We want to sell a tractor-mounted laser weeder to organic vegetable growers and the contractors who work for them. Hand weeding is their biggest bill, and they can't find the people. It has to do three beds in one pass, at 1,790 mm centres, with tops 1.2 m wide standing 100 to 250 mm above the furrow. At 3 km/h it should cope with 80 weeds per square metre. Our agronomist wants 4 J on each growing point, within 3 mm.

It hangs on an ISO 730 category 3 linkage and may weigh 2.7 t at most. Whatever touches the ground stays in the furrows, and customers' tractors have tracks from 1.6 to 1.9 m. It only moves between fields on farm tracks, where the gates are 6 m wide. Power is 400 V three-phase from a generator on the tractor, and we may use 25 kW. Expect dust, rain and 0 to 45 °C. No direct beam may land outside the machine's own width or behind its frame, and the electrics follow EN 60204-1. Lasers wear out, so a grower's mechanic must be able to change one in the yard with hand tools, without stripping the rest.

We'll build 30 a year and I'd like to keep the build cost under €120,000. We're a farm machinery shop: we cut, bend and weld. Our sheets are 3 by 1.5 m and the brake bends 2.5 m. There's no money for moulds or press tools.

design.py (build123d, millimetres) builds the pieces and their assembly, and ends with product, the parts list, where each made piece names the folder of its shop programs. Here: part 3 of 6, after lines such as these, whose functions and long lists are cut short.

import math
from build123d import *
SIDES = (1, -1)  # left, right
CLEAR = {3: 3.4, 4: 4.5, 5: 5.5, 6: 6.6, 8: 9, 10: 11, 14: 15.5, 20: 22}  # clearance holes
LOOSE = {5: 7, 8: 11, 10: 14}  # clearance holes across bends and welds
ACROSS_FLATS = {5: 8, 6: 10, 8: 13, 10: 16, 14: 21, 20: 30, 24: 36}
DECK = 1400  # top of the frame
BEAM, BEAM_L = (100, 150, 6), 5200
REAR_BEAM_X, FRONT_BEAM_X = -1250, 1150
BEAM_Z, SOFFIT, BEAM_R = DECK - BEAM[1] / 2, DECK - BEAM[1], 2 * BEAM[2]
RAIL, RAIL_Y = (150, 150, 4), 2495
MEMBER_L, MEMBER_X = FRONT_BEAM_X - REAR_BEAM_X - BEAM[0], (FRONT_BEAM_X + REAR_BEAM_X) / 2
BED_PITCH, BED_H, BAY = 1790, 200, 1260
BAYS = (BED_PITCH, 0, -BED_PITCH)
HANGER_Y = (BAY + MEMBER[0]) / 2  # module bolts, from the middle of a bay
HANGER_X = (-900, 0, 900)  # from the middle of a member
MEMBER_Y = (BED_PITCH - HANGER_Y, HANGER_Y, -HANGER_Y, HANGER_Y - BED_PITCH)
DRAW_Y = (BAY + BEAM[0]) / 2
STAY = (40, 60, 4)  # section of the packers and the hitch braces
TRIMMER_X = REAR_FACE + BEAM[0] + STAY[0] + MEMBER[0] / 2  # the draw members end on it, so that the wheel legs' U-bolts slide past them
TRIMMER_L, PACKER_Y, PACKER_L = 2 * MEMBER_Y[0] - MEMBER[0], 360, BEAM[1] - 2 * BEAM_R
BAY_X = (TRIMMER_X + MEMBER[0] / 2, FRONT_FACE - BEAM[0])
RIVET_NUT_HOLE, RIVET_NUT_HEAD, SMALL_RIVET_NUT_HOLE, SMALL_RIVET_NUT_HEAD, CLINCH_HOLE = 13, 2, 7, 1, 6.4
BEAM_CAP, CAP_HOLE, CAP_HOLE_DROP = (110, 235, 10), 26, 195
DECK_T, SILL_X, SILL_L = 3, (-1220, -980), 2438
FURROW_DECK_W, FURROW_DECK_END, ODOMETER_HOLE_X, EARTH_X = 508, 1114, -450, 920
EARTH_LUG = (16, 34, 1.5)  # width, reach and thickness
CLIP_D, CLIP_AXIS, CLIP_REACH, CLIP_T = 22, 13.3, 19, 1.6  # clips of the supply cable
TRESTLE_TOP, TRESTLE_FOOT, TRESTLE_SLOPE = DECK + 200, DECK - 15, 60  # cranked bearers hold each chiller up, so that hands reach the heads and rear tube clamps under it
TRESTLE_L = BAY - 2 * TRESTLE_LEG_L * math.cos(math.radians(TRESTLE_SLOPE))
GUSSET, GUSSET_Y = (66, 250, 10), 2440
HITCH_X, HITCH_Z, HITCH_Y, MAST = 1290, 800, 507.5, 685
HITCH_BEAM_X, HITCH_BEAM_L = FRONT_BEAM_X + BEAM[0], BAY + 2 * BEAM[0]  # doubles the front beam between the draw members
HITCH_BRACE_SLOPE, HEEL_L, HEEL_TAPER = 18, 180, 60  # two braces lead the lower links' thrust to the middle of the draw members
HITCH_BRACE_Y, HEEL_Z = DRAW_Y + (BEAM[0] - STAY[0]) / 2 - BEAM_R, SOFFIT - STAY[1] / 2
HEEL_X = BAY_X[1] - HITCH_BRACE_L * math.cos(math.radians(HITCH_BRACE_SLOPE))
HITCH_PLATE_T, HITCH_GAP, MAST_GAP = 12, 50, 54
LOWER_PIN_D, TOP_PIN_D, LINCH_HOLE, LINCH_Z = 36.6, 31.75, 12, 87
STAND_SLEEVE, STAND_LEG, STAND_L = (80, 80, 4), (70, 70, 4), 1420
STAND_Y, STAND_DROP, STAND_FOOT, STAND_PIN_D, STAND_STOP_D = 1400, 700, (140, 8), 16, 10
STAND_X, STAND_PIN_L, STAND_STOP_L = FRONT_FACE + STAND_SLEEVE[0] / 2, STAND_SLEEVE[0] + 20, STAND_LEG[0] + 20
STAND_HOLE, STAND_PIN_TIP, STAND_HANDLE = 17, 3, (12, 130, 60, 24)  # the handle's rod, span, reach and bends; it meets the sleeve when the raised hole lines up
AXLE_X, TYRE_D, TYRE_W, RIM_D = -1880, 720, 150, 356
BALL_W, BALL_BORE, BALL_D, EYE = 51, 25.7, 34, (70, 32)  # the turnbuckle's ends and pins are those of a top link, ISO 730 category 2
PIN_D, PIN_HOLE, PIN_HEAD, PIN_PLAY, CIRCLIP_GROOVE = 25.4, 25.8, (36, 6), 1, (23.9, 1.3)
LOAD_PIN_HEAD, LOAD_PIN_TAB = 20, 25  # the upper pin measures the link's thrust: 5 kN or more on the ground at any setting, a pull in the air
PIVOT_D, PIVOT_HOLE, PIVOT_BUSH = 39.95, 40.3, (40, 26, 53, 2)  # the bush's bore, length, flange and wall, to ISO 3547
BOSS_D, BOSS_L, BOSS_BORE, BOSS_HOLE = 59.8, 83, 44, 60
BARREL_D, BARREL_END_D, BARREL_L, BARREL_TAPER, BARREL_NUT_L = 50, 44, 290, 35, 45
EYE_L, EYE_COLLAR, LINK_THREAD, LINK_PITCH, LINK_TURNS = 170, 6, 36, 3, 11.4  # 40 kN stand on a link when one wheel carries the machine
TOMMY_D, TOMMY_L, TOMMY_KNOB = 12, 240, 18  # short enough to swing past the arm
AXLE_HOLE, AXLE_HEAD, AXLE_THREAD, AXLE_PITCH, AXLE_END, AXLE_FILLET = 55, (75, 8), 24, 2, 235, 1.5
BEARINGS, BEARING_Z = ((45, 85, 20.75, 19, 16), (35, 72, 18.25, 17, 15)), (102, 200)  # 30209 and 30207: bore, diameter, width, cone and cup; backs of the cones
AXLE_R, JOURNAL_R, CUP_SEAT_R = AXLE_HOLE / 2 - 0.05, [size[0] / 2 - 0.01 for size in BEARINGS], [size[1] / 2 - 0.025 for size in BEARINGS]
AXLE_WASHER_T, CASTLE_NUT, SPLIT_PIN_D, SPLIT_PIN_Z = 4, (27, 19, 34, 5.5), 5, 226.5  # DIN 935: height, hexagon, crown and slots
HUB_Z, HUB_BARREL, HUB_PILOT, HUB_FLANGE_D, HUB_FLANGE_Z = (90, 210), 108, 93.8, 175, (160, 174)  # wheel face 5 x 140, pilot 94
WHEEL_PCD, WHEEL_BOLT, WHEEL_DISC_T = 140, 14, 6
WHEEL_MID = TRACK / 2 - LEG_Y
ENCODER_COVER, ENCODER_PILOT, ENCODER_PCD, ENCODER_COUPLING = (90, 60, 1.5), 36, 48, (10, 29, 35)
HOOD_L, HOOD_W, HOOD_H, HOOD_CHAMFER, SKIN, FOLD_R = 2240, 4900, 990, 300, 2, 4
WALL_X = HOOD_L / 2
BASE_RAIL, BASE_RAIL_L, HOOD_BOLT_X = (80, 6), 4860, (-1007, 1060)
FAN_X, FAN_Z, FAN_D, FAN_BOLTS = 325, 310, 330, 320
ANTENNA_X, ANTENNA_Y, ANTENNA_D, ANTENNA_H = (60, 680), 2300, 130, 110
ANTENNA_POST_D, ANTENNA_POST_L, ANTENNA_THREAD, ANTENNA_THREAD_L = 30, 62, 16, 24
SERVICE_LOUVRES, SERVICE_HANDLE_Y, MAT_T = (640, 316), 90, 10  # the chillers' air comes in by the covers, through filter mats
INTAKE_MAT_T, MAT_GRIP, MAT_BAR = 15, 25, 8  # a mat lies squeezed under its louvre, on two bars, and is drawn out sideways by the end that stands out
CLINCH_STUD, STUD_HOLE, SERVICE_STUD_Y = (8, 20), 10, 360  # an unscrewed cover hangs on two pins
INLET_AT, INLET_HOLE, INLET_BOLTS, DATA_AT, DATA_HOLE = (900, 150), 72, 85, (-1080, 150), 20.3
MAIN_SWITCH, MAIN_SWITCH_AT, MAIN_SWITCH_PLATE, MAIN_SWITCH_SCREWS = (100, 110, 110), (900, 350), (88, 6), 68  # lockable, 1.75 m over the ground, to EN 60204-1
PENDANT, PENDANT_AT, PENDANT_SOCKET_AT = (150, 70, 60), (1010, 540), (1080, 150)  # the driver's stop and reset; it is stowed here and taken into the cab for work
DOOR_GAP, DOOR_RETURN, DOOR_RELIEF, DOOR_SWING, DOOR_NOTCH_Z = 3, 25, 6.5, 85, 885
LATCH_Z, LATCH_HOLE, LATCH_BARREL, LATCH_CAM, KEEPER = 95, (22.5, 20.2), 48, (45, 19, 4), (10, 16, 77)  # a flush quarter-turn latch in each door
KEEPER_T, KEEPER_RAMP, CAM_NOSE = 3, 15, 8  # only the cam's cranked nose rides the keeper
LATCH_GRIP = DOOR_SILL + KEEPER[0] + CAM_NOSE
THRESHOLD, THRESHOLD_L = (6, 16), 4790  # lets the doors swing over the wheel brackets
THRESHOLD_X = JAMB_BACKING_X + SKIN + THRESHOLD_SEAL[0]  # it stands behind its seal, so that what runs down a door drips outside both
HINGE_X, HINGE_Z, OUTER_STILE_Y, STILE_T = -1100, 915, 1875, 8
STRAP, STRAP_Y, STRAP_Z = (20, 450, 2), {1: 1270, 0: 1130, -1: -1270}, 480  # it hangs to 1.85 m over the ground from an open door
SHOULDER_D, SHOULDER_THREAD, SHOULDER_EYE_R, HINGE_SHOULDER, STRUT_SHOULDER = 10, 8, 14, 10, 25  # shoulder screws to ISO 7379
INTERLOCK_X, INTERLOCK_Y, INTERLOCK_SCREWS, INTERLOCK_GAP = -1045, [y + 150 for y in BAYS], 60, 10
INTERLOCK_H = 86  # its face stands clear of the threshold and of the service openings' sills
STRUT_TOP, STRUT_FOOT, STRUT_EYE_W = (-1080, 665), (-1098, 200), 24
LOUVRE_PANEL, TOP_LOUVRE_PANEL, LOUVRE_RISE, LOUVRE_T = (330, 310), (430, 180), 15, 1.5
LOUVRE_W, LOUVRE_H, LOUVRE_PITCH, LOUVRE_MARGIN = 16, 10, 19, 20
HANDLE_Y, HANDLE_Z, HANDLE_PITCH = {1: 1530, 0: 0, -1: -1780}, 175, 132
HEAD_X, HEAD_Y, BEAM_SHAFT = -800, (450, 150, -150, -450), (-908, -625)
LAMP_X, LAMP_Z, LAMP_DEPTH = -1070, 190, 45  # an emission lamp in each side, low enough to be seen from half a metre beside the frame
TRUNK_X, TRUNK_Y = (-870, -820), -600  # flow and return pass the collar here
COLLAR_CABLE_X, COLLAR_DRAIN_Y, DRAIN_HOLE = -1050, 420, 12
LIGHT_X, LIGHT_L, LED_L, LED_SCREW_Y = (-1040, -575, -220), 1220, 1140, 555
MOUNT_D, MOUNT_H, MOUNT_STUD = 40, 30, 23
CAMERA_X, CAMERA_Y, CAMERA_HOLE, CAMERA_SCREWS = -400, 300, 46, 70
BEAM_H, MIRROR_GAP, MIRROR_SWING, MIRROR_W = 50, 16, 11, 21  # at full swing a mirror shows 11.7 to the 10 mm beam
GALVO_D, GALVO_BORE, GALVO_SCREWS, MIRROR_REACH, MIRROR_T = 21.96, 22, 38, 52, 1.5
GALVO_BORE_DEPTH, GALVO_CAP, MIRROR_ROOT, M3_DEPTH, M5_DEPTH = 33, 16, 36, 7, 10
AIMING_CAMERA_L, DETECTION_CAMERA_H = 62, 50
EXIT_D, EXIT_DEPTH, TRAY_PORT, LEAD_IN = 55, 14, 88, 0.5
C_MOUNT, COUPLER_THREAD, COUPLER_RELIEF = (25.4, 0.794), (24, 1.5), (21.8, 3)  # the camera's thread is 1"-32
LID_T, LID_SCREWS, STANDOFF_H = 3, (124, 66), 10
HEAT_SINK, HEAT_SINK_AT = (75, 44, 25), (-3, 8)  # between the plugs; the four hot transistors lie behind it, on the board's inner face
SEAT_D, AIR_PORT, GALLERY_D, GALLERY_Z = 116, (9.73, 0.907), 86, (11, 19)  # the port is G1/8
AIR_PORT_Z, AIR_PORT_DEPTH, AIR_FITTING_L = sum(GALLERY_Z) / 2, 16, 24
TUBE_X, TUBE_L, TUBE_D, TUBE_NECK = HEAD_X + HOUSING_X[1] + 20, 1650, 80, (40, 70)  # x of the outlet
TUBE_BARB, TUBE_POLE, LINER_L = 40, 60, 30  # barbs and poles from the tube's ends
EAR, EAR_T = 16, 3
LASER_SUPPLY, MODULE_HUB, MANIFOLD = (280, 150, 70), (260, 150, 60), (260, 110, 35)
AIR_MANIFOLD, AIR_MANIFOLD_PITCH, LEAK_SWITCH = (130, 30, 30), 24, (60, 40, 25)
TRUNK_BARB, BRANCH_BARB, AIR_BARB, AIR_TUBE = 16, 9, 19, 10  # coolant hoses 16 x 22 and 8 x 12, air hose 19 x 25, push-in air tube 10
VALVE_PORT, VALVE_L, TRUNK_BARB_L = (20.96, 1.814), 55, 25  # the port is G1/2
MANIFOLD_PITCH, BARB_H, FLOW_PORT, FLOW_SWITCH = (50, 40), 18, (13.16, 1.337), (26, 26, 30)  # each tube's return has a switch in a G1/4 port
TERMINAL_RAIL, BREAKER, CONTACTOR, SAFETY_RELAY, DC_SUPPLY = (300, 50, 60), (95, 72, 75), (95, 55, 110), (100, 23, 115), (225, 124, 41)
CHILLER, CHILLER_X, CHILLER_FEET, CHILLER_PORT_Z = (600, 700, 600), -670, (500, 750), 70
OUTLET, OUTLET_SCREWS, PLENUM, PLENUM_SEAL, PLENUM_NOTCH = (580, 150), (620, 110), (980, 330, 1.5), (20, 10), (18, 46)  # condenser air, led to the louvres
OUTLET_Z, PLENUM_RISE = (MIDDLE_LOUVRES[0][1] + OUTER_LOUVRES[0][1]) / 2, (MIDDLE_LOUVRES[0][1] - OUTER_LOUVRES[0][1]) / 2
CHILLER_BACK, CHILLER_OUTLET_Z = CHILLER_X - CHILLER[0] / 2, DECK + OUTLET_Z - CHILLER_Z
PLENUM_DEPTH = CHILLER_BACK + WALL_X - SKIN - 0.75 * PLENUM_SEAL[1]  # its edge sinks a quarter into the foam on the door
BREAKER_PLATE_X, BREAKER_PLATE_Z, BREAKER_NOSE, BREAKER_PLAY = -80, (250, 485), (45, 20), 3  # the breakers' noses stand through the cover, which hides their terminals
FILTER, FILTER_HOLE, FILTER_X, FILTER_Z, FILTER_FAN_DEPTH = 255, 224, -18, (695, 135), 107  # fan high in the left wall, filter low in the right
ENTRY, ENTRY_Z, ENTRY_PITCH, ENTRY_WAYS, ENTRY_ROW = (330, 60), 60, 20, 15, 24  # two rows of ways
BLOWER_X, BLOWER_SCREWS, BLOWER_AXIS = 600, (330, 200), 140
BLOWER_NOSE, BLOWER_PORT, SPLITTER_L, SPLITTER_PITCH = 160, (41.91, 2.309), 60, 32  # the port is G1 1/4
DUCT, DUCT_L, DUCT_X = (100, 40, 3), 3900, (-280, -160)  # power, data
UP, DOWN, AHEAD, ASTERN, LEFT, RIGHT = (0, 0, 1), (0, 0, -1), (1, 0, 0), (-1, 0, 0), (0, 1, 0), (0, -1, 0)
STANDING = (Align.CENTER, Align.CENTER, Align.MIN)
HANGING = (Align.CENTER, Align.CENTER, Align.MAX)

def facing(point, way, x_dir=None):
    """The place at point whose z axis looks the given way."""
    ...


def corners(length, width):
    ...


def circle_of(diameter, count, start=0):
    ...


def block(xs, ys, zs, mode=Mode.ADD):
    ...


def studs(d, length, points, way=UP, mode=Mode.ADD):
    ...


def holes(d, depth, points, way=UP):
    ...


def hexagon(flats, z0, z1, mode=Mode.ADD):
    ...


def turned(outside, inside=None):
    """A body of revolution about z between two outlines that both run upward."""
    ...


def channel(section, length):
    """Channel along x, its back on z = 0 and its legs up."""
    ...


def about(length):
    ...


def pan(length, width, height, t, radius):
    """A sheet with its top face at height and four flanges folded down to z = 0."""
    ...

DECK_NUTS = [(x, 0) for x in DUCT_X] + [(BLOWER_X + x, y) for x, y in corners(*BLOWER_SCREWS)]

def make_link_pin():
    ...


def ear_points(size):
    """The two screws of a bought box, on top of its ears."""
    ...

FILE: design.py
def make_chiller_plenum():
    """Its back lies on z = PLENUM_DEPTH. The outer two hang upside down, and their notches pass the doors' stiles."""
    w, h, t = PLENUM
    with BuildPart() as plenum:
        pan(w, h, PLENUM_DEPTH, t, t)
        with BuildSketch(Plane((0, -PLENUM_RISE, PLENUM_DEPTH))):
            RectangleRounded(*OUTLET, 10)
            with Locations(*corners(*OUTLET_SCREWS)):
                Circle(LOOSE[5] / 2)
        extrude(amount=-t, mode=Mode.SUBTRACT)
        for x in about(2 * (OUTER_STILE_Y - BED_PITCH)):
            block([x + u for u in about(PLENUM_NOTCH[0])], (-h / 2, t - h / 2), (0, PLENUM_NOTCH[1]), Mode.SUBTRACT)
    return plenum.part


def make_plenum_seal():
    w, t = PLENUM_SEAL
    with BuildPart() as seal:
        with BuildSketch(Plane.YZ):
            RectangleRounded(PLENUM[0] + w, PLENUM[1] + w, 6)
            RectangleRounded(PLENUM[0] - w, PLENUM[1] - w, 6, mode=Mode.SUBTRACT)
            with Locations((OUTER_STILE_Y - BED_PITCH, PLENUM[1] / 2)):  # its ends butt against a stile
                Rectangle(STILE_T, 2 * w, mode=Mode.SUBTRACT)
        extrude(amount=t / 2, both=True)
    return seal.part


def make_cable_duct():
    with BuildPart() as duct:
        channel(DUCT, DUCT_L)
        holes(LOOSE[5], DUCT[2], [(s * BED_PITCH / 2, 0, 0) for s in SIDES])
    return duct.part


# Bought fasteners

def shank(d, length, top=0):
    turned([(d / 2 - 0.4, top - length), (d / 2, top - length + 0.4), (d / 2, top)])


def make_cap_screw(d, length):
    head, key = {3: (5.5, 2.5), 5: (8.5, 4)}[d]
    with BuildPart() as screw:
        shank(d, length)
        Cylinder(head / 2, d, align=STANDING)
        hexagon(key, 0.45 * d, d, Mode.SUBTRACT)
    return screw.part


def make_button_screw(d, length):
    head, height, key = {5: (9.5, 2.75, 3), 6: (10.5, 3.3, 4)}[d]
    with BuildPart() as screw:
        shank(d, length)
        turned([(head / 2, 0), (head / 2, 0.15 * height), (0.45 * head, 0.4 * height), (0.25 * head, height)])
        hexagon(key, 0.35 * height, height, Mode.SUBTRACT)
    return screw.part


def make_bolt(d, length):
    with BuildPart() as bolt:
        shank(d, length)
        hexagon(ACROSS_FLATS[d], 0, {14: 8.8}[d])
    return bolt.part


def make_flange_bolt(d, length):
    flange, flats, height = {8: (18, 13, 8.1), 10: (22.3, 15, 9.2)}[d]
    with BuildPart() as bolt:
        shank(d, length)
        turned([(flange / 2, 0), (flange / 2, 1.3), (flats / 2, 2.6)])
        hexagon(flats, 0, height)
    return bolt.part


def make_nut(d, height, collar=0):
    with BuildPart() as nut:
        hexagon(ACROSS_FLATS[d], 0, height)
        Cylinder(0.45 * ACROSS_FLATS[d], height + collar, align=STANDING)
        holes(d, height + collar, [(0, 0, 0)])
    return nut.part


def make_flange_nut():
    with BuildPart() as nut:
        turned([(8.95, 0), (8.95, 1.2), (6.5, 2.3)])
        hexagon(ACROSS_FLATS[8], 0, 8)
        holes(8, 8, [(0, 0, 0)])
    return nut.part


def make_castle_nut():
    height, body, crown, slot = CASTLE_NUT
    with BuildPart() as nut:
        hexagon(ACROSS_FLATS[AXLE_THREAD], 0, body)
        Cylinder(crown / 2, height, align=STANDING)
        with Locations(*[Pos(0, 0, body) * Rot(0, 0, turn) for turn in (0, 60, 120)]):
            Box(slot, crown + 2, height, align=STANDING, mode=Mode.SUBTRACT)
        holes(AXLE_THREAD, height, [(0, 0, 0)])
    return nut.part


def make_split_pin():
    """As fitted: its legs are bent apart behind the nut's crown."""
    d, grip = SPLIT_PIN_D - 0.5, CASTLE_NUT[2] + 1
    with BuildPart() as pin:
        studs(d, grip + 3, [(0, 0, 2)], DOWN)
        with Locations(facing((0, 0, 5), LEFT)):
            Cylinder(d, 0.8 * d)
            Cylinder(d / 2, d, mode=Mode.SUBTRACT)
        for s in SIDES:
            studs(d / 2, 8, [(s * 0.8, 0, -grip)], Vector(DOWN).rotate(Axis.Y, -s * 60))
    return pin.part


def make_clinch_stud():
    d, length = CLINCH_STUD
    with BuildPart() as stud:
        turned([(0.6 * d, -SKIN - 0.3), (0.6 * d, -SKIN), (d / 2, -SKIN), (d / 2, length - SKIN - LEAD_IN), (d / 2 - LEAD_IN, length - SKIN)])
    return stud.part


def make_ring(bore, d, height):
    with BuildPart() as ring:
        Cylinder(d / 2, height, align=STANDING)
        holes(bore, height, [(0, 0, 0)])
    return ring.part


def make_rivet_nut(d):
    hole, head, flange, neck, length = {5: (SMALL_RIVET_NUT_HOLE, SMALL_RIVET_NUT_HEAD, 10, 6.5, 12), 10: (RIVET_NUT_HOLE, RIVET_NUT_HEAD, 19, 12.5, 22.5)}[d]
    with BuildPart() as nut:
        turned([(hole / 2 - 0.05, -length), (hole / 2 - 0.05, 0), (flange / 2, 0), (flange / 2, head)], [(d / 2, -length), (d / 2, -neck), (0.55 * d, -neck), (0.55 * d, head)])
    return nut.part


def make_clinch_nut():
    with BuildPart() as nut:
        turned([(CLINCH_HOLE / 2, -0.9), (CLINCH_HOLE / 2, 0), (4.35, 0), (4.35, 2)], [(2.5, -0.9), (2.5, 2)])
    return nut.part


def make_shoulder_screw(length):
    with BuildPart() as screw:
        shank(SHOULDER_THREAD, 13, -length)
        Cylinder(SHOULDER_D / 2 - 0.01, length, align=HANGING)
        Cylinder(8, 7, align=STANDING)
        hexagon(5, 2.8, 7, Mode.SUBTRACT)
    return screw.part


def make_standoff():
    with BuildPart() as standoff:
        shank(3, 8)
        hexagon(5.5, 0, STANDOFF_H)
        holes(3, 7.5, [(0, 0, STANDOFF_H)], DOWN)
    return standoff.part


def make_circlip():
    with BuildPart() as clip:
        with BuildSketch():
            with Locations((0, 0.6)):
                Circle(CIRCLIP_GROOVE[0] / 2 + 2.4)
            with Locations((0, -CIRCLIP_GROOVE[0] / 2 - 1)):
                Rectangle(12, 6)
                Rectangle(4.2, 8, mode=Mode.SUBTRACT)
            Circle(CIRCLIP_GROOVE[0] / 2, mode=Mode.SUBTRACT)
        extrude(amount=1.2)
    return clip.part


def make_linch_pin():
    with BuildPart() as pin:
        shank(11, 50)
        Cylinder(8.5, 12, align=STANDING)
        with Locations(facing((0, 0, 30), LEFT)):
            Torus(22, 1.7)
    return pin.part

def make_stand_pin():
    with BuildPart() as pin:
        turned([(STAND_PIN_D / 2 - STAND_PIN_TIP, -STAND_PIN_L), (STAND_PIN_D / 2, 3 * STAND_PIN_TIP - STAND_PIN_L), (STAND_PIN_D / 2, 0)])
        turned([(12, 0), (12, 6), (7, 10), (7, 22), (15, 28), (15, 34)])
    return pin.part


def make_rubber_mount():
    with BuildPart() as mount:
        Cylinder(MOUNT_D / 2, MOUNT_H, align=STANDING)
        studs(8, MOUNT_H + 2 * MOUNT_STUD, [(0, 0, -MOUNT_STUD)])
    return mount.part


def make_grommet(hole):
    with BuildPart() as grommet:
        turned([(hole / 2 - 0.5, -6), (hole / 2 + 0.3, -5), (hole / 2 + 0.3, 0), (hole / 2 + 3, 0), (hole / 2 + 3, 2)], [(hole / 2 - 4, -6), (hole / 2 - 4, 2)])
    return grommet.part


def make_drain_valve():
    r = DRAIN_HOLE / 2
    with BuildPart() as valve:
        turned([(1.5, -18), (r + 0.3, -5), (r + 0.3, 0), (r + 3, 0), (r + 3, 1)], [(0.5, -18), (r - 1.5, -5), (r - 1.5, 1)])
    return valve.part


def make_earth_lug():
    w, reach, t = EARTH_LUG
    with BuildPart() as lug:
        Cylinder(w / 2, t, align=STANDING)
        block((0, reach - 10), about(7), (0, t))
        studs(8, 14, [(reach, 0, 4.5)], ASTERN)
        holes(5.6, 14, [(reach, 0, 4.5)], ASTERN)
        holes(8.4, t, [(0, 0, 0)])
    return lug.part


def make_cable_clip():
    with BuildPart() as clip:
        with BuildSketch(Plane.YZ):
            Rectangle(CLIP_REACH + 6, CLIP_T, align=Align.MIN)
            with Locations((0, CLIP_AXIS)):
                Circle(CLIP_AXIS - 0.1)
                Circle(CLIP_D / 2, mode=Mode.SUBTRACT)
        extrude(amount=6, both=True)
        holes(5.3, CLIP_T, [(0, CLIP_REACH, 0)])
    return clip.part


# Bought running gear

def make_pivot_bush():
    bore, length, flange, wall = PIVOT_BUSH
    with BuildPart() as bush:
        turned([(BOSS_BORE / 2, wall - length), (BOSS_BORE / 2, 0), (flange / 2, 0), (flange / 2, wall)], [(bore / 2, wall - length), (bore / 2, wall)])
    return bush.part


def make_turnbuckle_barrel():
    half = [(BARREL_D / 2, BARREL_L / 2 - BARREL_TAPER), (BARREL_END_D / 2, BARREL_L / 2)]
    with BuildPart() as barrel:
        turned([*[(r, -z) for r, z in half[::-1]], *half])
        Cylinder(LINK_THREAD / 2, BARREL_L, mode=Mode.SUBTRACT)
        Cylinder(LINK_THREAD / 2 + 2.5, BARREL_L - 2 * BARREL_NUT_L, mode=Mode.SUBTRACT)
        Cylinder(TOMMY_D / 2, TOMMY_L - TOMMY_KNOB, rotation=(90, 0, 0))
        with GridLocations(0, TOMMY_L - TOMMY_KNOB, 1, 2):
            Sphere(TOMMY_KNOB / 2, rotation=(90, 0, 0))
    return barrel.part


def make_link_eye(neck):
    r = LINK_THREAD / 2
    with BuildPart() as eye:
        Cylinder(EYE[0] / 2, EYE[1], rotation=(90, 0, 0))
        fillet(eye.edges().filter_by(GeomType.CIRCLE), 4)
        Cylinder(BALL_D / 2, BALL_W, rotation=(90, 0, 0))
        turned([(r + 2, -EYE_L), (r + 2, EYE_COLLAR - EYE_L), (r, EYE_COLLAR - EYE_L), (r, -neck), (r + 3, -neck), (11, -26)])  # the collar keeps it in the barrel
        Cylinder(BALL_BORE / 2, BALL_W, rotation=(90, 0, 0), mode=Mode.SUBTRACT)
    return eye.part


def make_load_pin():
    with BuildPart() as pin:
        add(make_link_pin())
        Cylinder(PIN_HEAD[0] / 2, LOAD_PIN_HEAD, align=HANGING)
        block((0, LOAD_PIN_TAB + 8), about(16), (-EAR_T, 0))
        holes(CLEAR[5], EAR_T, [(LOAD_PIN_TAB, 0, 0)], DOWN)
        studs(12, 12, [(0, 0, -LOAD_PIN_HEAD)], DOWN)  # plug
    return pin.part


def raceway(size, z):
    """Radius of a taper roller bearing's outer track."""
    _, d, width, _, cup = size
    return d / 2 - 3.6 - (z - width + cup) * math.tan(math.radians(14))


def make_bearing_cone(size):
    bore, _, width, length, cup = size
    face = width - cup
    rib = raceway(size, face) - 6
    with BuildPart() as cone:
        turned([(rib, 0), (rib, face - 0.75), *[(raceway(size, z), z) for z in (face, length)]], [(bore / 2 + AXLE_FILLET, 0), (bore / 2, AXLE_FILLET), (bore / 2, length)])
    return cone.part


def make_bearing_cup(size):
    _, d, width, _, length = size
    with BuildPart() as cup:
        turned([(d / 2, width - length), (d / 2, width - 1.5), (d / 2 - 1.5, width)], [(raceway(size, z) + 0.04, z) for z in (width - length, width)])
    return cup.part


def make_hub_seal():
    rim = BEARINGS[0][1] / 2
    with BuildPart() as seal:
        turned([(rim, 0), (rim, 8), (rim - 3, 8), (rim - 3, 2.2), (AXLE_R + 3, 2.2), (AXLE_R + 3, 7)], [(AXLE_R + 1.8, 0), (AXLE_R + 1.6, 2.2), (AXLE_R, 5.8), (AXLE_R + 1.5, 7)])
    return seal.part


def make_tyre():
    with BuildPart() as tyre:
        with BuildSketch(Plane.XZ) as section:
            Polygon((RIM_D / 2, -60), (RIM_D / 2 + 6, -60), (RIM_D / 2 + 6, -TYRE_W / 2), (TYRE_D / 2, -TYRE_W / 2), (TYRE_D / 2, TYRE_W / 2), (RIM_D / 2 + 6, TYRE_W / 2),
                    (RIM_D / 2 + 6, 60), (RIM_D / 2, 60), align=None)
            fillet(section.vertices().group_by(Axis.X)[-1], 24)
            fillet([section.vertices().sort_by_distance((RIM_D / 2, y))[0] for y in about(TYRE_W + 10)], 10)
            with Locations((RIM_D / 2 - 40, 0)):
                RectangleRounded((TYRE_D - RIM_D) / 2 + 22, 100, 35, align=(Align.MIN, Align.CENTER), mode=Mode.SUBTRACT)
        revolve(axis=Axis.Z)
    return tyre.part


def make_rim():
    seat, disc = RIM_D / 2, HUB_FLANGE_Z[1] - WHEEL_MID
    with BuildPart() as rim:
        turned([(seat + 6, -64), (seat + 6, -60), (seat, -60), (seat, 60), (seat + 6, 60), (seat + 6, 64)], [(seat - 4, -64), (seat - 4, 64)])
        studs(RIM_D - 4, WHEEL_DISC_T, [(0, 0, disc)])
        holes(94, WHEEL_DISC_T, [(0, 0, disc)])
        holes(CLEAR[WHEEL_BOLT], WHEEL_DISC_T, [(x, y, disc) for x, y in circle_of(WHEEL_PCD, 5)])
        studs(9, 32, [(seat - 2, 0, 35)], ASTERN)  # valve
    return rim.part


def make_encoder_body():
    with BuildPart() as body:
        Cylinder(29, 42, align=STANDING)
        Cylinder(ENCODER_PILOT / 2, 10, align=HANGING)
        studs(12, 14, [(0, 27, 30)], LEFT)  # plug
        holes(10.06, 40, [(0, 0, -10)])
        holes(40, 2.4, [(0, 0, 19.8)])
        holes(3, 8, [(x, y, 0) for x, y in circle_of(ENCODER_PCD, 3, 90)])
    return body.part


def make_encoder_shaft():
    with BuildPart() as shaft:
        studs(10, 52, [(0, 0, -24)])
        studs(38, 2, [(0, 0, 20)])  # code disc
    return shaft.part


# Bought fittings of the enclosure

def make_handle():
    with BuildPart() as handle:
        with BuildSketch(Plane.XZ) as bow:
            Rectangle(HANDLE_PITCH + 22, 40, align=(Align.CENTER, Align.MIN))
            fillet(bow.vertices().group_by(Axis.Y)[-1], 26)
            RectangleRounded(HANDLE_PITCH - 22, 54, 12, mode=Mode.SUBTRACT)
        extrude(amount=12, both=True)
        holes(6, 12, [(x, 0, 0) for x in about(HANDLE_PITCH)])
    return handle.part


def make_antenna():
    with BuildPart() as antenna:
        with BuildSketch(Plane.XZ):
            with BuildLine():
                Polyline((0, ANTENNA_H), (0, 0), (ANTENNA_D / 2 - 12, 0), (ANTENNA_D / 2, 12), (ANTENNA_D / 2, 24))
                RadiusArc((ANTENNA_D / 2, 24), (22, ANTENNA_H - 6), -130)
                RadiusArc((22, ANTENNA_H - 6), (0, ANTENNA_H), -44)
            make_face()
        revolve(axis=Axis.Z)
        shank(ANTENNA_THREAD, 18)
        holes(8, 18, [(0, 0, 0)], DOWN)
    return antenna.part


def make_fan_frame():
    with BuildPart() as frame:
        Box(FAN_BOLTS + 40, FAN_BOLTS + 40, 10, align=STANDING)
        Cylinder(FAN_D / 2 + 3, 100, align=STANDING)
        holes(FAN_D, 100, [(0, 0, 0)])
        for turn in (0, 90):
            with Locations((0, 0, 94)):
                Box(FAN_D + 2, 14, 6, rotation=(0, 0, turn), align=STANDING)
        with BuildSketch(Plane.XY.offset(98)):  # wire guard on the inner side
            for r in range(FAN_D // 2 - 6, 45, -8):
                Circle(r)
                Circle(r - 2, mode=Mode.SUBTRACT)
        extrude(amount=2)
        turned([(20, 30), (20, 36), (10, 36), (10, 70), (45, 70), (45, 110)])  # stator and terminal box
        holes(6, 10, [(x, y, 0) for x, y in corners(FAN_BOLTS, FAN_BOLTS)])
    return frame.part


def make_fan_impeller():
    with BuildPart() as impeller:
        studs(100, 49.7, [(0, 0, 20)])
        with Locations(*[Rot(0, 0, 72 * k) * Pos(100, 0, 45) * Rot(30, 0, 0) for k in range(5)]):
            Box(116, 60, 2)
        holes(20.1, 40, [(0, 0, 30)])
        holes(41, 6.6, [(0, 0, 29.7)])
    return impeller.part


def strut_length(angle):
    top = Vector(STRUT_TOP[0] - HINGE_X, 0, STRUT_TOP[1] - HINGE_Z).rotate(Axis.Y, angle)
    return (top - Vector(STRUT_FOOT[0] - HINGE_X, 0, STRUT_FOOT[1] - HINGE_Z)).length


STRUT_SHUT = strut_length(0)
STRUT_STROKE = strut_length(DOOR_SWING) - STRUT_SHUT


def strut_eye():
    Cylinder(10, STRUT_EYE_W, rotation=(90, 0, 0))
    Cylinder(SHOULDER_D / 2 + 0.05, STRUT_EYE_W, rotation=(90, 0, 0), mode=Mode.SUBTRACT)


def make_gas_spring_cylinder():
    with BuildPart() as cylinder:
        turned([(9.5, -STRUT_STROKE - 90), (9.5, -24), (5, -20), (5, -6)])
        strut_eye()
        holes(16.5, STRUT_STROKE + 15, [(0, 0, -45)], DOWN)
        holes(8.1, STRUT_STROKE + 45, [(0, 0, -45)], DOWN)
    return cylinder.part


def make_gas_spring_rod():
    with BuildPart() as rod:
        turned([(4, 6), (4, STRUT_SHUT - 60), (8.2, STRUT_SHUT - 60), (8.2, STRUT_SHUT - 50)])
        strut_eye()
    return rod.part


def make_locking_sleeve():
    """It slides over the cylinder; only when the door is fully open does it come free of the cylinder's end and tip under it."""
    top = STRUT_SHUT - 93
    with BuildPart() as sleeve:
        turned([(11, 14), (11, top)], [(4, 14), (4, 17), (10, 17), (10, top)])
    return sleeve.part


def make_latch_housing():
    with BuildPart() as housing:
        Cylinder(11, LATCH_BARREL, align=HANGING)
        Box(20, 24, LATCH_BARREL, align=HANGING, mode=Mode.INTERSECT)
        turned([(14, 0), (14, 2), (12, 4)])
        holes(12.1, LATCH_BARREL, [(0, 0, 0)], DOWN)
        holes(16.1, 12.05, [(0, 0, 4)], DOWN)
    return housing.part


def make_latch_spindle():
    with BuildPart() as spindle:
        turned([(7.5, -LATCH_GRIP), (7.5, -LATCH_BARREL - 0.05), (6, -LATCH_BARREL - 0.05), (6, -8), (8, -8), (8, -5)])
        block(about(8), about(8), (0.5 - LATCH_GRIP - LATCH_CAM[2], 3))  # one square for the key, one for the cam
        holes(6, 14, [(0, 0, -LATCH_GRIP - LATCH_CAM[2])])
    return spindle.part


def make_latch_cam():
    reach, w, t = LATCH_CAM
    with BuildPart() as cam:
        block(about(w), (-w / 2, reach), (-t, 0))
        block(about(w), (reach - CAM_NOSE, reach), (0, CAM_NOSE))
        chamfer(cam.edges().filter_by(Axis.Y).group_by(Axis.Z)[-1], 3)  # lead-in
        block(about(8.1), about(8.1), (-t, 0), Mode.SUBTRACT)
    return cam.part


def make_door_interlock():
    with BuildPart() as switch:
        block((-14, 14), about(INTERLOCK_SCREWS + 16), (0, EAR_T))
        block((-14, 14), about(40), (0, INTERLOCK_H))
        block((SKIN + INTERLOCK_GAP - WALL_X - INTERLOCK_X, 0), about(40), (INTERLOCK_H - 20, INTERLOCK_H))
        holes(CLEAR[5], EAR_T, [(0, y, 0) for y in about(INTERLOCK_SCREWS)])
    return switch.part


def make_stop_button():
    with BuildPart() as button:
        turned([(11, -13), (11, 0), (15, 0), (15, 11), (9, 11), (9, 20), (20, 20), (20, 30), (17, 36), (10, 39)])
    return button.part


def sealed_barrel():
    """What lies behind the panel of a sealed 22 mm unit."""
    turned([(10, -LAMP_DEPTH), (10, -16), (11, -16), (11, 0)])


def make_rear_stop_button():
    with BuildPart() as button:
        add(make_stop_button())
        sealed_barrel()
    return button.part


def make_main_switch():
    with BuildPart() as switch:
        Box(*MAIN_SWITCH, align=STANDING)
        fillet(switch.edges().filter_by(Axis.Z), 8)
        block(about(6), about(6), (-SKIN - 12, 0))  # spindle
        holes(5, 12, [(x, y, 0) for x, y in corners(MAIN_SWITCH_SCREWS, MAIN_SWITCH_SCREWS)])
    return switch.part


def make_main_switch_handle():
    w, t = MAIN_SWITCH_PLATE
    with BuildPart() as handle:
        Box(w, w, t, align=STANDING)
        fillet(handle.edges().filter_by(Axis.Z), 6)
        Cylinder(33, 20, align=STANDING)
        Box(76, 14, 42, align=STANDING)
        holes(8, 14, [(x, -7, 31) for x in (-24, 0, 24)], LEFT)  # for padlocks
        block(about(6.2), about(6.2), (0, 14), Mode.SUBTRACT)
        holes(CLEAR[5], t, [(x, y, 0) for x, y in corners(MAIN_SWITCH_SCREWS, MAIN_SWITCH_SCREWS)])
    return handle.part


def make_cab_pendant():
    length, _, height = PENDANT
    with BuildPart() as pendant:
        Box(*PENDANT, align=STANDING)
        fillet(pendant.edges().filter_by(Axis.Z), 8)
        with Locations((42, 0, height)):
            add(make_stop_button())
        studs(29, 12, [(x, 0, height) for x in (-8, -48)])  # reset button and emission lamp
        studs(18, 20, [(-length / 2, 0, height / 2)], ASTERN)  # gland
    return pendant.part


def make_emission_lamp():
    with BuildPart() as lamp:
        sealed_barrel()
        turned([(14.5, 0), (14.5, 14), (11, 20)])
    return lamp.part


def make_sounder():
    with BuildPart() as sounder:
        sealed_barrel()
        Cylinder(15, 14, align=STANDING)
        holes(2.5, 3, [(x, y, 14) for x, y in circle_of(14, 6)], DOWN)
    return sounder.part


def make_filter_mat(panel):
    with BuildPart() as mat:
        Box(panel[0] - LOUVRE_MARGIN, panel[1] - LOUVRE_MARGIN, MAT_T, align=STANDING)
    return mat.part


def make_intake_mat():
    w, h = LOUVRE_PANEL
    with BuildPart() as mat:
        Box(w + MAT_GRIP, h - LOUVRE_T, INTAKE_MAT_T)
    return mat.part


def make_pull_strap():
    w, length, t = STRAP
    with BuildPart() as strap:
        block((15 - length, 15), about(w), (0, t))
        holes(STUD_HOLE, t, [(0, 0, 0)])
    return strap.part


def make_key_switch():
    with BuildPart() as switch:
        turned([(11, -13), (11, 0), (15, 0), (15, 11), (10, 11), (10, 22)])
        block(about(22), about(2.5), (22, 46))
    return switch.part


def make_contact_block():
    with BuildPart() as contacts:
        Cylinder(14.5, 12, align=STANDING)
        block(about(30), about(38), (12, 45))
        holes(22, 12, [(0, 0, 0)])
    return contacts.part


def make_power_inlet():
    with BuildPart() as inlet:
        Box(INLET_BOLTS + 22, INLET_BOLTS + 22, 6, align=STANDING)
        turned([(INLET_HOLE / 2 - 1, -45), (INLET_HOLE / 2 - 1, 0), (42, 0), (42, 30), (35, 30), (35, 95)])
        holes(62, 65, [(0, 0, 30)])
        studs(8, 50, [(x, y, 30) for x, y in circle_of(36.5, 5)])
        holes(CLEAR[5], 6, [(x, y, 0) for x, y in corners(INLET_BOLTS, INLET_BOLTS)])
    return inlet.part


def make_panel_socket():
    with BuildPart() as socket:
        turned([(10, -18), (10, 0), (14, 0), (14, 4), (11, 4), (11, 20)])
        holes(16, 14, [(0, 0, 6)])
    return socket.part


def make_panel_nut(d, flats, height):
    with BuildPart() as nut:
        hexagon(flats, 0, height)
        holes(d, height, [(0, 0, 0)])
    return nut.part


# Bought optics

def make_laser_tube():
    r, neck = TUBE_NECK[0] / 2, TUBE_NECK[1]
    with BuildPart() as tube:
        turned([(r - 2, 0), (r, 2), (r, neck), (TUBE_D / 2, neck + 15), (TUBE_D / 2, TUBE_L - neck - 15), (r, TUBE_L - neck), (r, TUBE_L)])
        studs(BRANCH_BARB, 32, [(0, 0, TUBE_L - TUBE_BARB)], ASTERN)  # water comes in from below, and drains that way
        studs(BRANCH_BARB, 32, [(0, 0, TUBE_BARB)], AHEAD)  # it leaves at the top, with the air
        studs(4, 28, [(0, 0, z) for z in (TUBE_POLE, TUBE_L - TUBE_POLE)], AHEAD)  # cathode and anode
    return tube.part


def make_anode_boot():
    with BuildPart() as boot:
        turned([(9, 0), (9, 14), (5, 30)], [(1.8, 0), (1.8, 8), (3, 8), (3, 30)])
    return boot.part


def make_galvo_stator():
    with BuildPart() as stator:
        turned([(GALVO_D / 2 - 0.5, -29.5), (GALVO_D / 2, -29), (GALVO_D / 2, 0), (14, 0), (14, GALVO_CAP)])
        with BuildSketch():
            SlotCenterToCenter(GALVO_SCREWS, 9)
        extrude(amount=3)
        holes(CLEAR[3], 3, [(x, 0, 0) for x in about(GALVO_SCREWS)])
        holes(6.04, 40, [(0, 0, -30)])
        holes(10.4, 24.2, [(0, 0, -24.1)])
    return stator.part


def make_galvo_rotor():
    with BuildPart() as rotor:
        turned([(3, -39), (3, -24), (5, -24), (5, 0), (3, 0), (3, 8)])
        block((-MIRROR_T, 0), about(8), (-39, -MIRROR_ROOT), Mode.SUBTRACT)
    return rotor.part


def make_mirror(half_length):
    """Its coated face lies on the rotor's axis and looks along x."""
    near, far = -MIRROR_REACH + half_length, -MIRROR_REACH - half_length
    side = [(3, -MIRROR_ROOT), (3, near), (MIRROR_W / 2, near - 4), (MIRROR_W / 2, far + 4), (MIRROR_W / 2 - 4, far)]
    with BuildPart() as glass:
        with BuildSketch(Plane.YZ):
            Polygon(*side[::-1], *[(-y, z) for y, z in side], align=None)
        extrude(amount=-MIRROR_T)
    return glass.part


def make_disc(d, t):
    with BuildPart() as disc:
        Cylinder(d / 2, t, align=HANGING)
    return disc.part


def make_o_ring(bore, cord):
    with BuildPart() as ring:
        Torus((bore + cord) / 2, cord / 2)
    return ring.part


def make_aiming_camera():
    with BuildPart() as camera:
        turned([(C_MOUNT[0] / 2, -6), (C_MOUNT[0] / 2, 0), (15, 0), (15, 25)])
        block(about(29), about(29), (25, AIMING_CAMERA_L))
        holes(18, 3, [(0, 0, -6)])
    return camera.part


def make_detection_camera():
    with BuildPart() as camera:
        Box(50, CAMERA_SCREWS + 16, EAR_T, align=STANDING)
        Box(50, 50, DETECTION_CAMERA_H, align=STANDING)
        Cylinder(CAMERA_HOLE / 2 - 1, 55, align=HANGING)
        holes(36, 4, [(0, 0, -55)])
        holes(CLEAR[5], EAR_T, [(0, y, 0) for y in about(CAMERA_SCREWS)])
    return camera.part


def make_air_fitting():
    with BuildPart() as fitting:
        shank(AIR_PORT[0], 6)
        hexagon(17, 0, 7)
        Cylinder(8.4, AIR_FITTING_L, align=STANDING)
        holes(6, AIR_FITTING_L, [(0, 0, -6)])
        holes(AIR_TUBE, AIR_FITTING_L, [(0, 0, 4)])
    return fitting.part


def make_heat_sink():
    length, width, height = HEAT_SINK
    with BuildPart() as sink:
        Box(length, width, height, align=STANDING)
        with Locations((0, 0, 4)):
            with GridLocations(8, 0, 9, 1):  # the fins stand upright on the head
                Box(5.5, width + 2, height, align=STANDING, mode=Mode.SUBTRACT)
    return sink.part


def make_led_strobe():
    with BuildPart() as strobe:
        Box(LED_L, 56, EAR_T, align=STANDING)
        Box(LED_L - 60, 50, 9, align=STANDING)
        with GridLocations(90, 0, 12, 1):
            Cylinder(18, 15, align=STANDING)
        holes(LOOSE[5], EAR_T, [(s * LED_SCREW_Y, 0, 0) for s in SIDES])
    return strobe.part


# Bought electrical and cooling units

def make_eared_box(size, fins=0, terminals=0):
    """A case with an ear at each end, with cooling fins or two rows of terminals on top."""
    length, width, height = size
    with BuildPart() as case:
        Box(length, width, height, align=STANDING)
        fillet(case.edges().filter_by(Axis.Z), 3)
        Box(length + 2 * EAR, width - 6, EAR_T, align=STANDING)
        holes(LOOSE[5], EAR_T, ear_points(size), DOWN)
        with Locations((0, 0, height)):
            if fins:
                with GridLocations(0, width / (fins + 1), 1, fins):
                    Box(0.6 * length, 0.5 * width / (fins + 1), 12, mode=Mode.SUBTRACT)
            if terminals:
                with GridLocations(length - 20, width / terminals, 2, terminals):
                    Cylinder(3.5, 16, mode=Mode.SUBTRACT)
    return case.part


def make_terminal_rail():
    with BuildPart() as rail:
        add(make_eared_box(TERMINAL_RAIL))
        with Locations((0, 0, TERMINAL_RAIL[2])):
            with GridLocations(ENTRY_PITCH / 2, 28, 2 * ENTRY_WAYS - 1, 2):
                Cylinder(3, 16, mode=Mode.SUBTRACT)
    return rail.part


def make_breakers(size, upright):
    """Modular breakers: terminals on the shoulders, and the toggles on a nose 45 high, to DIN 43880."""
    length, width, height = size
    nose, rise = BREAKER_NOSE
    with BuildPart() as breakers:
        add(make_eared_box((length, width, height - rise)))
        with Locations(Rot(0, 0, 90 * upright)):
            Box(width if upright else length, nose, height, align=STANDING)
            with GridLocations(18, 0, (width if upright else length) // 18, 1):
                Box(12, 8, height + 10, align=STANDING)
    return breakers.part


def manifold_port(k, row):
    """A branch of the flow (1) or return (-1) gallery, on top."""
    return (1.5 - k) * MANIFOLD_PITCH[0], row * MANIFOLD_PITCH[1], MANIFOLD[2]


def air_port(k):
    """Port 0 is the trunk, and the other four go to the heads."""
    return (2 - k) * AIR_MANIFOLD_PITCH, 0, AIR_MANIFOLD[2]


RETURN_PORTS = [manifold_port(k, -1) for k in range(len(HEAD_Y))]
VALVE_PORTS = [(-MANIFOLD[0] / 2, row * MANIFOLD_PITCH[1], MANIFOLD[2] / 2 + 2) for row in SIDES]
DRAIN_PORTS = [(-x, y, z) for x, y, z in VALVE_PORTS]


def make_manifold():
    with BuildPart() as manifold:
        add(make_eared_box(MANIFOLD))
        studs(BRANCH_BARB, BARB_H, [manifold_port(k, 1) for k in range(len(HEAD_Y))])
        holes(FLOW_PORT[0], 12, RETURN_PORTS, DOWN)
        holes(FLOW_PORT[0], 12, DRAIN_PORTS, ASTERN)
        holes(VALVE_PORT[0], 16, VALVE_PORTS, AHEAD)
        holes(14, MANIFOLD[0] - 12, VALVE_PORTS, AHEAD)  # galleries
        holes(BRANCH_BARB - 2.5, BARB_H + 12, [(x, y, z + BARB_H) for x, y, z in (manifold_port(k, 1) for k in range(len(HEAD_Y)))], DOWN)
    return manifold.part


def make_ball_valve(port, flats, length, barb):
    with BuildPart() as valve:
        shank(port, 10)
        hexagon(flats, 0, length)
        studs(barb, TRUNK_BARB_L, [(0, 0, length)])
        studs(8, flats / 2 + 8, [(0, 0, length / 2)], LEFT)
        block(about(10), (flats / 2 + 5, flats / 2 + 11), (length / 2 - 8, length + 4))
        holes(barb - 3, length + TRUNK_BARB_L + 10, [(0, 0, -10)])
    return valve.part


def make_air_manifold():
    with BuildPart() as manifold:
        add(make_eared_box(AIR_MANIFOLD))
        studs(AIR_BARB, BARB_H, [air_port(0)])
        holes(AIR_TUBE, 16, [air_port(k + 1) for k in range(len(HEAD_Y))], DOWN)
    return manifold.part


def make_flow_switch():
    with BuildPart() as switch:
        shank(FLOW_PORT[0], 9)
        Box(*FLOW_SWITCH, align=STANDING)
        studs(BRANCH_BARB, BARB_H, [(0, 0, FLOW_SWITCH[2])])
        holes(7, FLOW_SWITCH[2] + BARB_H + 9, [(0, 0, -9)])
    return switch.part


def make_chiller():
    length, width, height = CHILLER
    with BuildPart() as chiller:
        Box(length, width, height, align=STANDING)
        fillet(chiller.edges().filter_by(Axis.Z), 15)
        with GridLocations(CHILLER_FEET[0], 0, 2, 1):
            Box(50, CHILLER_FEET[1] + 44, 4, align=STANDING)
        holes(LOOSE[8], 4, [(x, y, 0) for x, y in corners(*CHILLER_FEET)])
        with Locations(*[(0, s * width / 2, z) for s in SIDES for z in range(120, height - 40, 50)]):  # air intakes
            Box(length - 140, 20, 30, mode=Mode.SUBTRACT)
        with Locations((-length / 2, 0, CHILLER_OUTLET_Z)):  # condenser outlet
            Box(30, *OUTLET, mode=Mode.SUBTRACT)
        holes(5, 12, [(-length / 2, y, CHILLER_OUTLET_Z + z) for y, z in corners(*OUTLET_SCREWS)], AHEAD)
        studs(TRUNK_BARB, TRUNK_BARB_L, [(x - CHILLER_X, -width / 2, CHILLER_PORT_Z) for x in TRUNK_X], RIGHT)
    return chiller.part


def make_blower():
    with BuildPart() as blower:
        Box(BLOWER_SCREWS[0] + 24, BLOWER_SCREWS[1] + 24, EAR_T, align=STANDING)
        Box(200, 110, 80, align=STANDING)
        for d, x, length in ((250, -130, 90), (130, -40, 170), (54, -BLOWER_NOSE, 30)):  # side channel, motor, outlet
            studs(d, length, [(x, 0, BLOWER_AXIS)], AHEAD)
        studs(40, 160, [(-85, 0, BLOWER_AXIS)])
        studs(130, 130, [(-85, 0, BLOWER_AXIS + 150)])  # intake filter
        holes(LOOSE[5], EAR_T, [(x, y, 0) for x, y in corners(*BLOWER_SCREWS)])
        holes(BLOWER_PORT[0], 16, [(-BLOWER_NOSE, 0, BLOWER_AXIS)], AHEAD)
    return blower.part


def make_air_splitter():
    barbs = [(0, k * SPLITTER_PITCH, 17) for k in (1, 0, -1)]
    with BuildPart() as splitter:
        shank(BLOWER_PORT[0], 12)
        Box(48, 3 * SPLITTER_PITCH, 34, align=STANDING)
        studs(AIR_BARB, SPLITTER_L - 17, barbs)
        holes(16, SPLITTER_L, barbs)
        holes(32, 29, [(0, 0, -12)])
        holes(24, 2 * SPLITTER_PITCH + 20, [(0, -SPLITTER_PITCH - 10, 17)], LEFT)
    return splitter.part


def make_filter_unit(fan):
    """A louvred filter that snaps into a square hole, with or without a fan behind it."""
    frame = FILTER_HOLE - 0.4
    with BuildPart() as unit:
        Box(FILTER, FILTER, 6, align=STANDING)
        Box(frame, frame, 25, align=HANGING)
        for size in ((FILTER_HOLE + 1.2, 30), (30, FILTER_HOLE + 1.2)):
            block(about(size[0]), about(size[1]), (-SKIN - 2, -SKIN))
        Box(frame - 3, frame - 3, 23, align=HANGING, mode=Mode.SUBTRACT)
        with GridLocations(0, 16, 1, 13):
            Box(frame - 20, 8, 6, align=STANDING, mode=Mode.SUBTRACT)
        if fan:
            studs(168, FILTER_FAN_DEPTH - 25, [(0, 0, -25)], DOWN)
        with GridLocations(0, 14, 1, 9):
            Box(110, 8, FILTER_FAN_DEPTH, align=HANGING, mode=Mode.SUBTRACT)
    return unit.part


def entry_y(way):
    return (way % ENTRY_WAYS - (ENTRY_WAYS - 1) / 2) * ENTRY_PITCH


def make_cable_entry():
    with BuildPart() as entry:
        for xs, lip in (((0, 5), 12), ((-SKIN, 0), 0), ((-SKIN - 2, -SKIN), 1.2)):
            block(xs, about(ENTRY[0] + lip), [ENTRY_ROW / 2 + z for z in about(ENTRY[1] + lip)])
        holes(14, 10, [(-5, entry_y(way), way // ENTRY_WAYS * ENTRY_ROW) for way in range(2 * ENTRY_WAYS)], AHEAD)
        holes(CLIP_D, 10, [(-5, entry_y(ENTRY_WAYS // 2), 0)], AHEAD)
    return entry.part


# Where each copy stands, what it is joined to, and in which order it is fitted

PLACES, BODIES, JOINS = {}, {"frame": []}, []
JOINTS, LOOPS, STOPS, COUPLES, DRIVES, MOUNTED, WHEELS, CABLES = [], [], [], [], [], [], [], []
HAND = {1: "left", 0: "middle", -1: "right"}


def xyz(vector):
    return [round(v, 4) for v in Vector(vector)]


class Stage:
    """A run of assembly steps in a frame of its own. A named stage is built aside and then fitted as a group."""

    def __init__(self, name=None, place=Location(), body="frame"):
        self.name, self.place, self.body, self.steps = name, place, body, []

    def step(self, copies, way, travel):
        turn = Location((0, 0, 0), self.place.orientation)
        if isinstance(way, list):
            self.steps.append({"put": copies, "path": [xyz((turn * Pos(move)).position) for move in way]})
        else:
            self.steps.append({"put": copies, **({"from": xyz((turn * Pos(way)).position), "travel": travel} if way is not None else {})})

    def copies(self, piece, places, body, joins):
        names = []
        for place in places if isinstance(places, list) else [places]:
            PLACES.setdefault(piece, []).append(self.place * place)
            names.append(f"{piece}-{len(PLACES[piece])}")
        BODIES.setdefault(body or self.body, []).extend(names)
        JOINS.extend([name, other, kind] for kind, others in joins.items() for other in others for name in names)
        return names

    def put(self, piece, places, way=None, travel=60, body=None, **joins):
        """Fits copies of a piece from the given way; weld=, press= and so on join each of them to the copies listed."""
        names = self.copies(piece, places, body, joins)
        self.step(list(names), way, travel)
        return names

    def also(self, piece, places, body=None, **joins):
        """Another piece for the last step, such as the other part of a bought unit."""
        names = self.copies(piece, places, body, joins)
        self.steps[-1]["put"] += names
        return names

    def fasten(self, piece, points, way, travel=40, body=None, **joins):
        """Screws, nuts and the like, their heads toward way."""
        return self.put(piece, [facing(point, way) for point in points], way, travel, body, **joins)

    def add(self, group, way, travel=0):
        self.steps.append({"group": group.name, "steps": group.steps})
        self.step(["@" + group.name], way, travel)


def joint(name, kind, on, point, axis, span=None, **words):
    JOINTS.append({"name": name, "type": kind, "on": on, "moves": name, "at": xyz(point), "axis": xyz(axis), **({"range": list(span)} if span else {}), **words})


def fit_earth_stud(stage, point, t, way=UP, toward=AHEAD):
    """A bolt through a sheet of thickness t, with a lug and a serrated nut on a spot that is masked from the coat."""
    stage.fasten("Flange bolt M8x16", [Vector(point) - Vector(way) * t], -Vector(way))
    stage.put("Earth lug", facing(point, way, toward), way, 30)
    stage.fasten("Flange nut M8", [Vector(point) + Vector(way) * EARTH_LUG[2]], way)


def fit_cover(stage, name, wall, point, way, screws, cover):
    """Rivet nuts and a self-adhesive gasket on a wall, and over them the cover: a plain piece, or a group built aside."""
    place = facing(point, way, LEFT)
    spots = [(place * Pos(*screw)).position for screw in screws]
    stage.fasten("Small rivet nut", spots, way, crimp=wall)
    lowered = [Vector(way) * (CLINCH_STUD[1] + 5), (0, 0, HOOD_H)]
    stage.put(f"{name} gasket", place, lowered, glue=wall)
    if isinstance(cover, Stage):
        stage.add(cover, lowered)
    else:
        stage.put(cover, place * Pos(0, 0, SMALL_RIVET_NUT_HEAD), lowered)
    stage.fasten("Threadlock button screw M5x16", [spot + Vector(way) * (SMALL_RIVET_NUT_HEAD + SKIN) for spot in spots], way)

def build_frame(line):
    across, flipped = Rot(0, 0, 90), Rot(180, 0, 0)
    rear = line.put("Frame beam", Pos(REAR_BEAM_X, 0, BEAM_Z) * across)
    left, right = line.put("Frame member", [Pos(MEMBER_X, s * MEMBER_Y[0], BEAM_Z) for s in SIDES], AHEAD, weld=rear)
    packers = line.put("Packer", [facing((REAR_BEAM_X + (BEAM[0] + STAY[0]) / 2, s * PACKER_Y, BEAM_Z), LEFT, UP) for s in SIDES], AHEAD, weld=rear)
    trimmer = line.put("Trimmer", Pos(TRIMMER_X, 0, BEAM_Z) * across, UP, 160, weld=packers + [left, right])
    members = [left, *line.put("Draw member", [Pos(MEMBER_X, s * DRAW_Y, BEAM_Z) for s in SIDES], AHEAD, weld=trimmer), right]
    rails = line.put("End rail", [Pos(MEMBER_X, s * RAIL_Y, BEAM_Z) * Rot(0, 0, 90 - 90 * s) for s in SIDES], AHEAD, weld=rear)
    front = line.put("Frame beam", Pos(FRONT_BEAM_X, 0, BEAM_Z) * across, AHEAD, weld=members + rails)
    bay_sides = [[rails[0], members[0]], members[1:3], [members[3], rails[1]]]
    for y, sides in zip(BAYS, bay_sides):
        line.put("Bay ledge", Pos(BAY_X[1], y, SOFFIT) * across, DOWN, weld=front)
        if y:
            line.put("Bay bulkhead", Pos(BAY_X[0], y, SOFFIT), DOWN, 160, weld=sides)
        for x in about(CHILLER_FEET[0]):
            trestle = Stage(f"trestle {len(PLACES.get('Chiller bearer', ())) + 1}", Pos(CHILLER_X + x, y, TRESTLE_TOP) * across * flipped)
            bearer = trestle.put("Chiller bearer", Location())
            for s, side in zip(SIDES, sides):
                trestle.put("Trestle leg", Rot(0, 0, 90 - 90 * s) * Pos(TRESTLE_L / 2, 0, 0) * Rot(0, -TRESTLE_SLOPE, 0), (s, 0, 0), weld=bearer + [side])
            line.add(trestle, UP, 100)
    posts = line.put("Hitch post", [facing((FRONT_BEAM_X, s * HITCH_Y, SOFFIT), AHEAD, DOWN) for s in SIDES], DOWN, weld=front)
    tie = line.put("Hitch tie", Pos(FRONT_BEAM_X, 0, HITCH_Z) * across, DOWN, weld=posts)
    for s, member in zip(SIDES, members[1:3]):
        heel = line.put("Brace heel", facing((HEEL_X, s * HITCH_BRACE_Y, HEEL_Z), UP, ASTERN), DOWN, weld=[member])
        line.put("Hitch brace", facing((BAY_X[1], s * HITCH_BRACE_Y, HITCH_Z), UP, ASTERN) * Rot(0, -HITCH_BRACE_SLOPE, 0), (0, s, 0), 80, weld=tie + heel)
    for y, member in zip(MEMBER_Y, members):
        line.fasten("Weld bush", [(x, y, DECK) for x in HOOD_BOLT_X], UP, weld=[member])
    twin = line.put("Hitch beam", Pos(HITCH_BEAM_X, 0, BEAM_Z) * across, AHEAD, weld=front)
    line.put("Mast plate", [Pos(HITCH_X, y, HITCH_Z + MAST) for y in about(MAST_GAP + HITCH_PLATE_T)], UP, 160, weld=front + twin)
    sleeves, sills, decks = [], [], []
    for s, post, rail, pair in zip(SIDES, posts, rails, (members[:2], members[2:])):
        line.put("Hitch plate", [Pos(HITCH_X, s * HITCH_Y + y, HITCH_Z) for y in about(HITCH_GAP + HITCH_PLATE_T)], AHEAD, weld=tie + [post])
        for x, beam in ((REAR_BEAM_X, rear), (FRONT_BEAM_X, front)):
            line.put("Beam cap", Pos(x, s * (BEAM_L + BEAM_CAP[2]) / 2, DECK + 5), (0, s, 0), weld=beam)
        line.put("Gusset", Pos(WALL_X + 3, s * GUSSET_Y, DECK), UP, weld=front)
        sills += line.put("Sill", Pos(0, 0, DECK + DECK_T / 2) * Rot(90 - 90 * s, 0, 0), UP, weld=rear + pair + [rail])
        floor = Stage(f"{HAND[s]} deck", Pos(0, s * BED_PITCH / 2, DECK))
        decks += floor.put("Furrow deck", Location(), weld=pair)
        floor.fasten("Clinch nut", [(x, y, 0) for x, y in DECK_NUTS], DOWN, press=decks[-1:])
        line.add(floor, UP, 60)
        sleeves += line.put("Stand sleeve", facing((STAND_X, s * STAND_Y, BEAM_Z), ASTERN, UP), AHEAD, weld=front)
    line.put("Door threshold", Pos(THRESHOLD_X + THRESHOLD[0] / 2, 0, DECK + DECK_T), UP, weld=sills)
    for y, sides in zip(BAYS, bay_sides):
        for s, side in zip(SIDES, sides):
            line.fasten("Rivet nut", [(MEMBER_X + x, y + s * HANGER_Y, SOFFIT) for x in HANGER_X], DOWN, crimp=[side])
    for piece, d, y, z, gap, s in [*[("Lower hitch pin", LOWER_PIN_D, s * HITCH_Y, HITCH_Z, HITCH_GAP, s) for s in SIDES], ("Top hitch pin", TOP_PIN_D, 0, HITCH_Z + MAST, MAST_GAP, 1)]:
        head = y + s * (gap / 2 + HITCH_PLATE_T)
        pin = line.put(piece, facing((HITCH_X, head, z), (0, -s, 0), UP), (0, s, 0), 130)
        line.put("Linch pin", Pos(HITCH_X, head - s * LINCH_Z, z + d / 2), UP, clamp=pin)
        MOUNTED.extend(pin)
    for s, sleeve, deck in zip(SIDES, sleeves, decks):
        line.fasten("Large grommet", [(ODOMETER_HOLE_X, s * BED_PITCH / 2, DECK + DECK_T)], UP, press=[deck])  # every grommet is pushed in and holds by its lip
        build_stand(line, s, sleeve)
        build_wheel_leg(line, s)


def build_stand(line, s, sleeve):
    name, y, toe, drawn = f"{HAND[s]} stand", s * STAND_Y, STAND_DROP + STAND_FOOT[1], STAND_PIN_L + 10
    stand = Stage(name, body=name)
    foot = stand.put("Stand foot", Pos(STAND_X, y, STAND_DROP))
    leg = stand.put("Stand leg", facing((STAND_X, y, toe), ASTERN, UP), UP, weld=foot)
    rod, span, reach, _ = STAND_HANDLE
    handle = stand.put("Stand handle", Pos(STAND_X + STAND_LEG[0] / 2 + reach, y, SOFFIT - (span + rod) / 2), AHEAD, weld=leg)
    line.add(stand, DOWN, 900)
    stop = line.put("Stand stop pin", facing((STAND_X, y - STAND_STOP_L / 2, DECK + STAND_DROP + STAND_STOP_D / 2), LEFT), LEFT, STAND_STOP_L, name, press=leg)
    pin = line.fasten("Stand pin", [(STAND_X, y + s * STAND_SLEEVE[0] / 2, BEAM_Z)], (0, s, 0), drawn, name + " pin")
    joint(name + " pin", "slide", "frame", (STAND_X, y, BEAM_Z), (0, s, 0), (0, drawn), loose=True)  # a sprung ball keeps it in until a hand pulls it
    joint(name, "slide", "frame", (STAND_X, y, BEAM_Z), UP, (-STAND_DROP, 0), after={name + " pin": drawn}, holds_by=pin + leg)
    STOPS.extend([{"joint": name, "at": -STAND_DROP, "between": stop + [sleeve]}, {"joint": name, "at": 0, "between": handle + [sleeve]}])
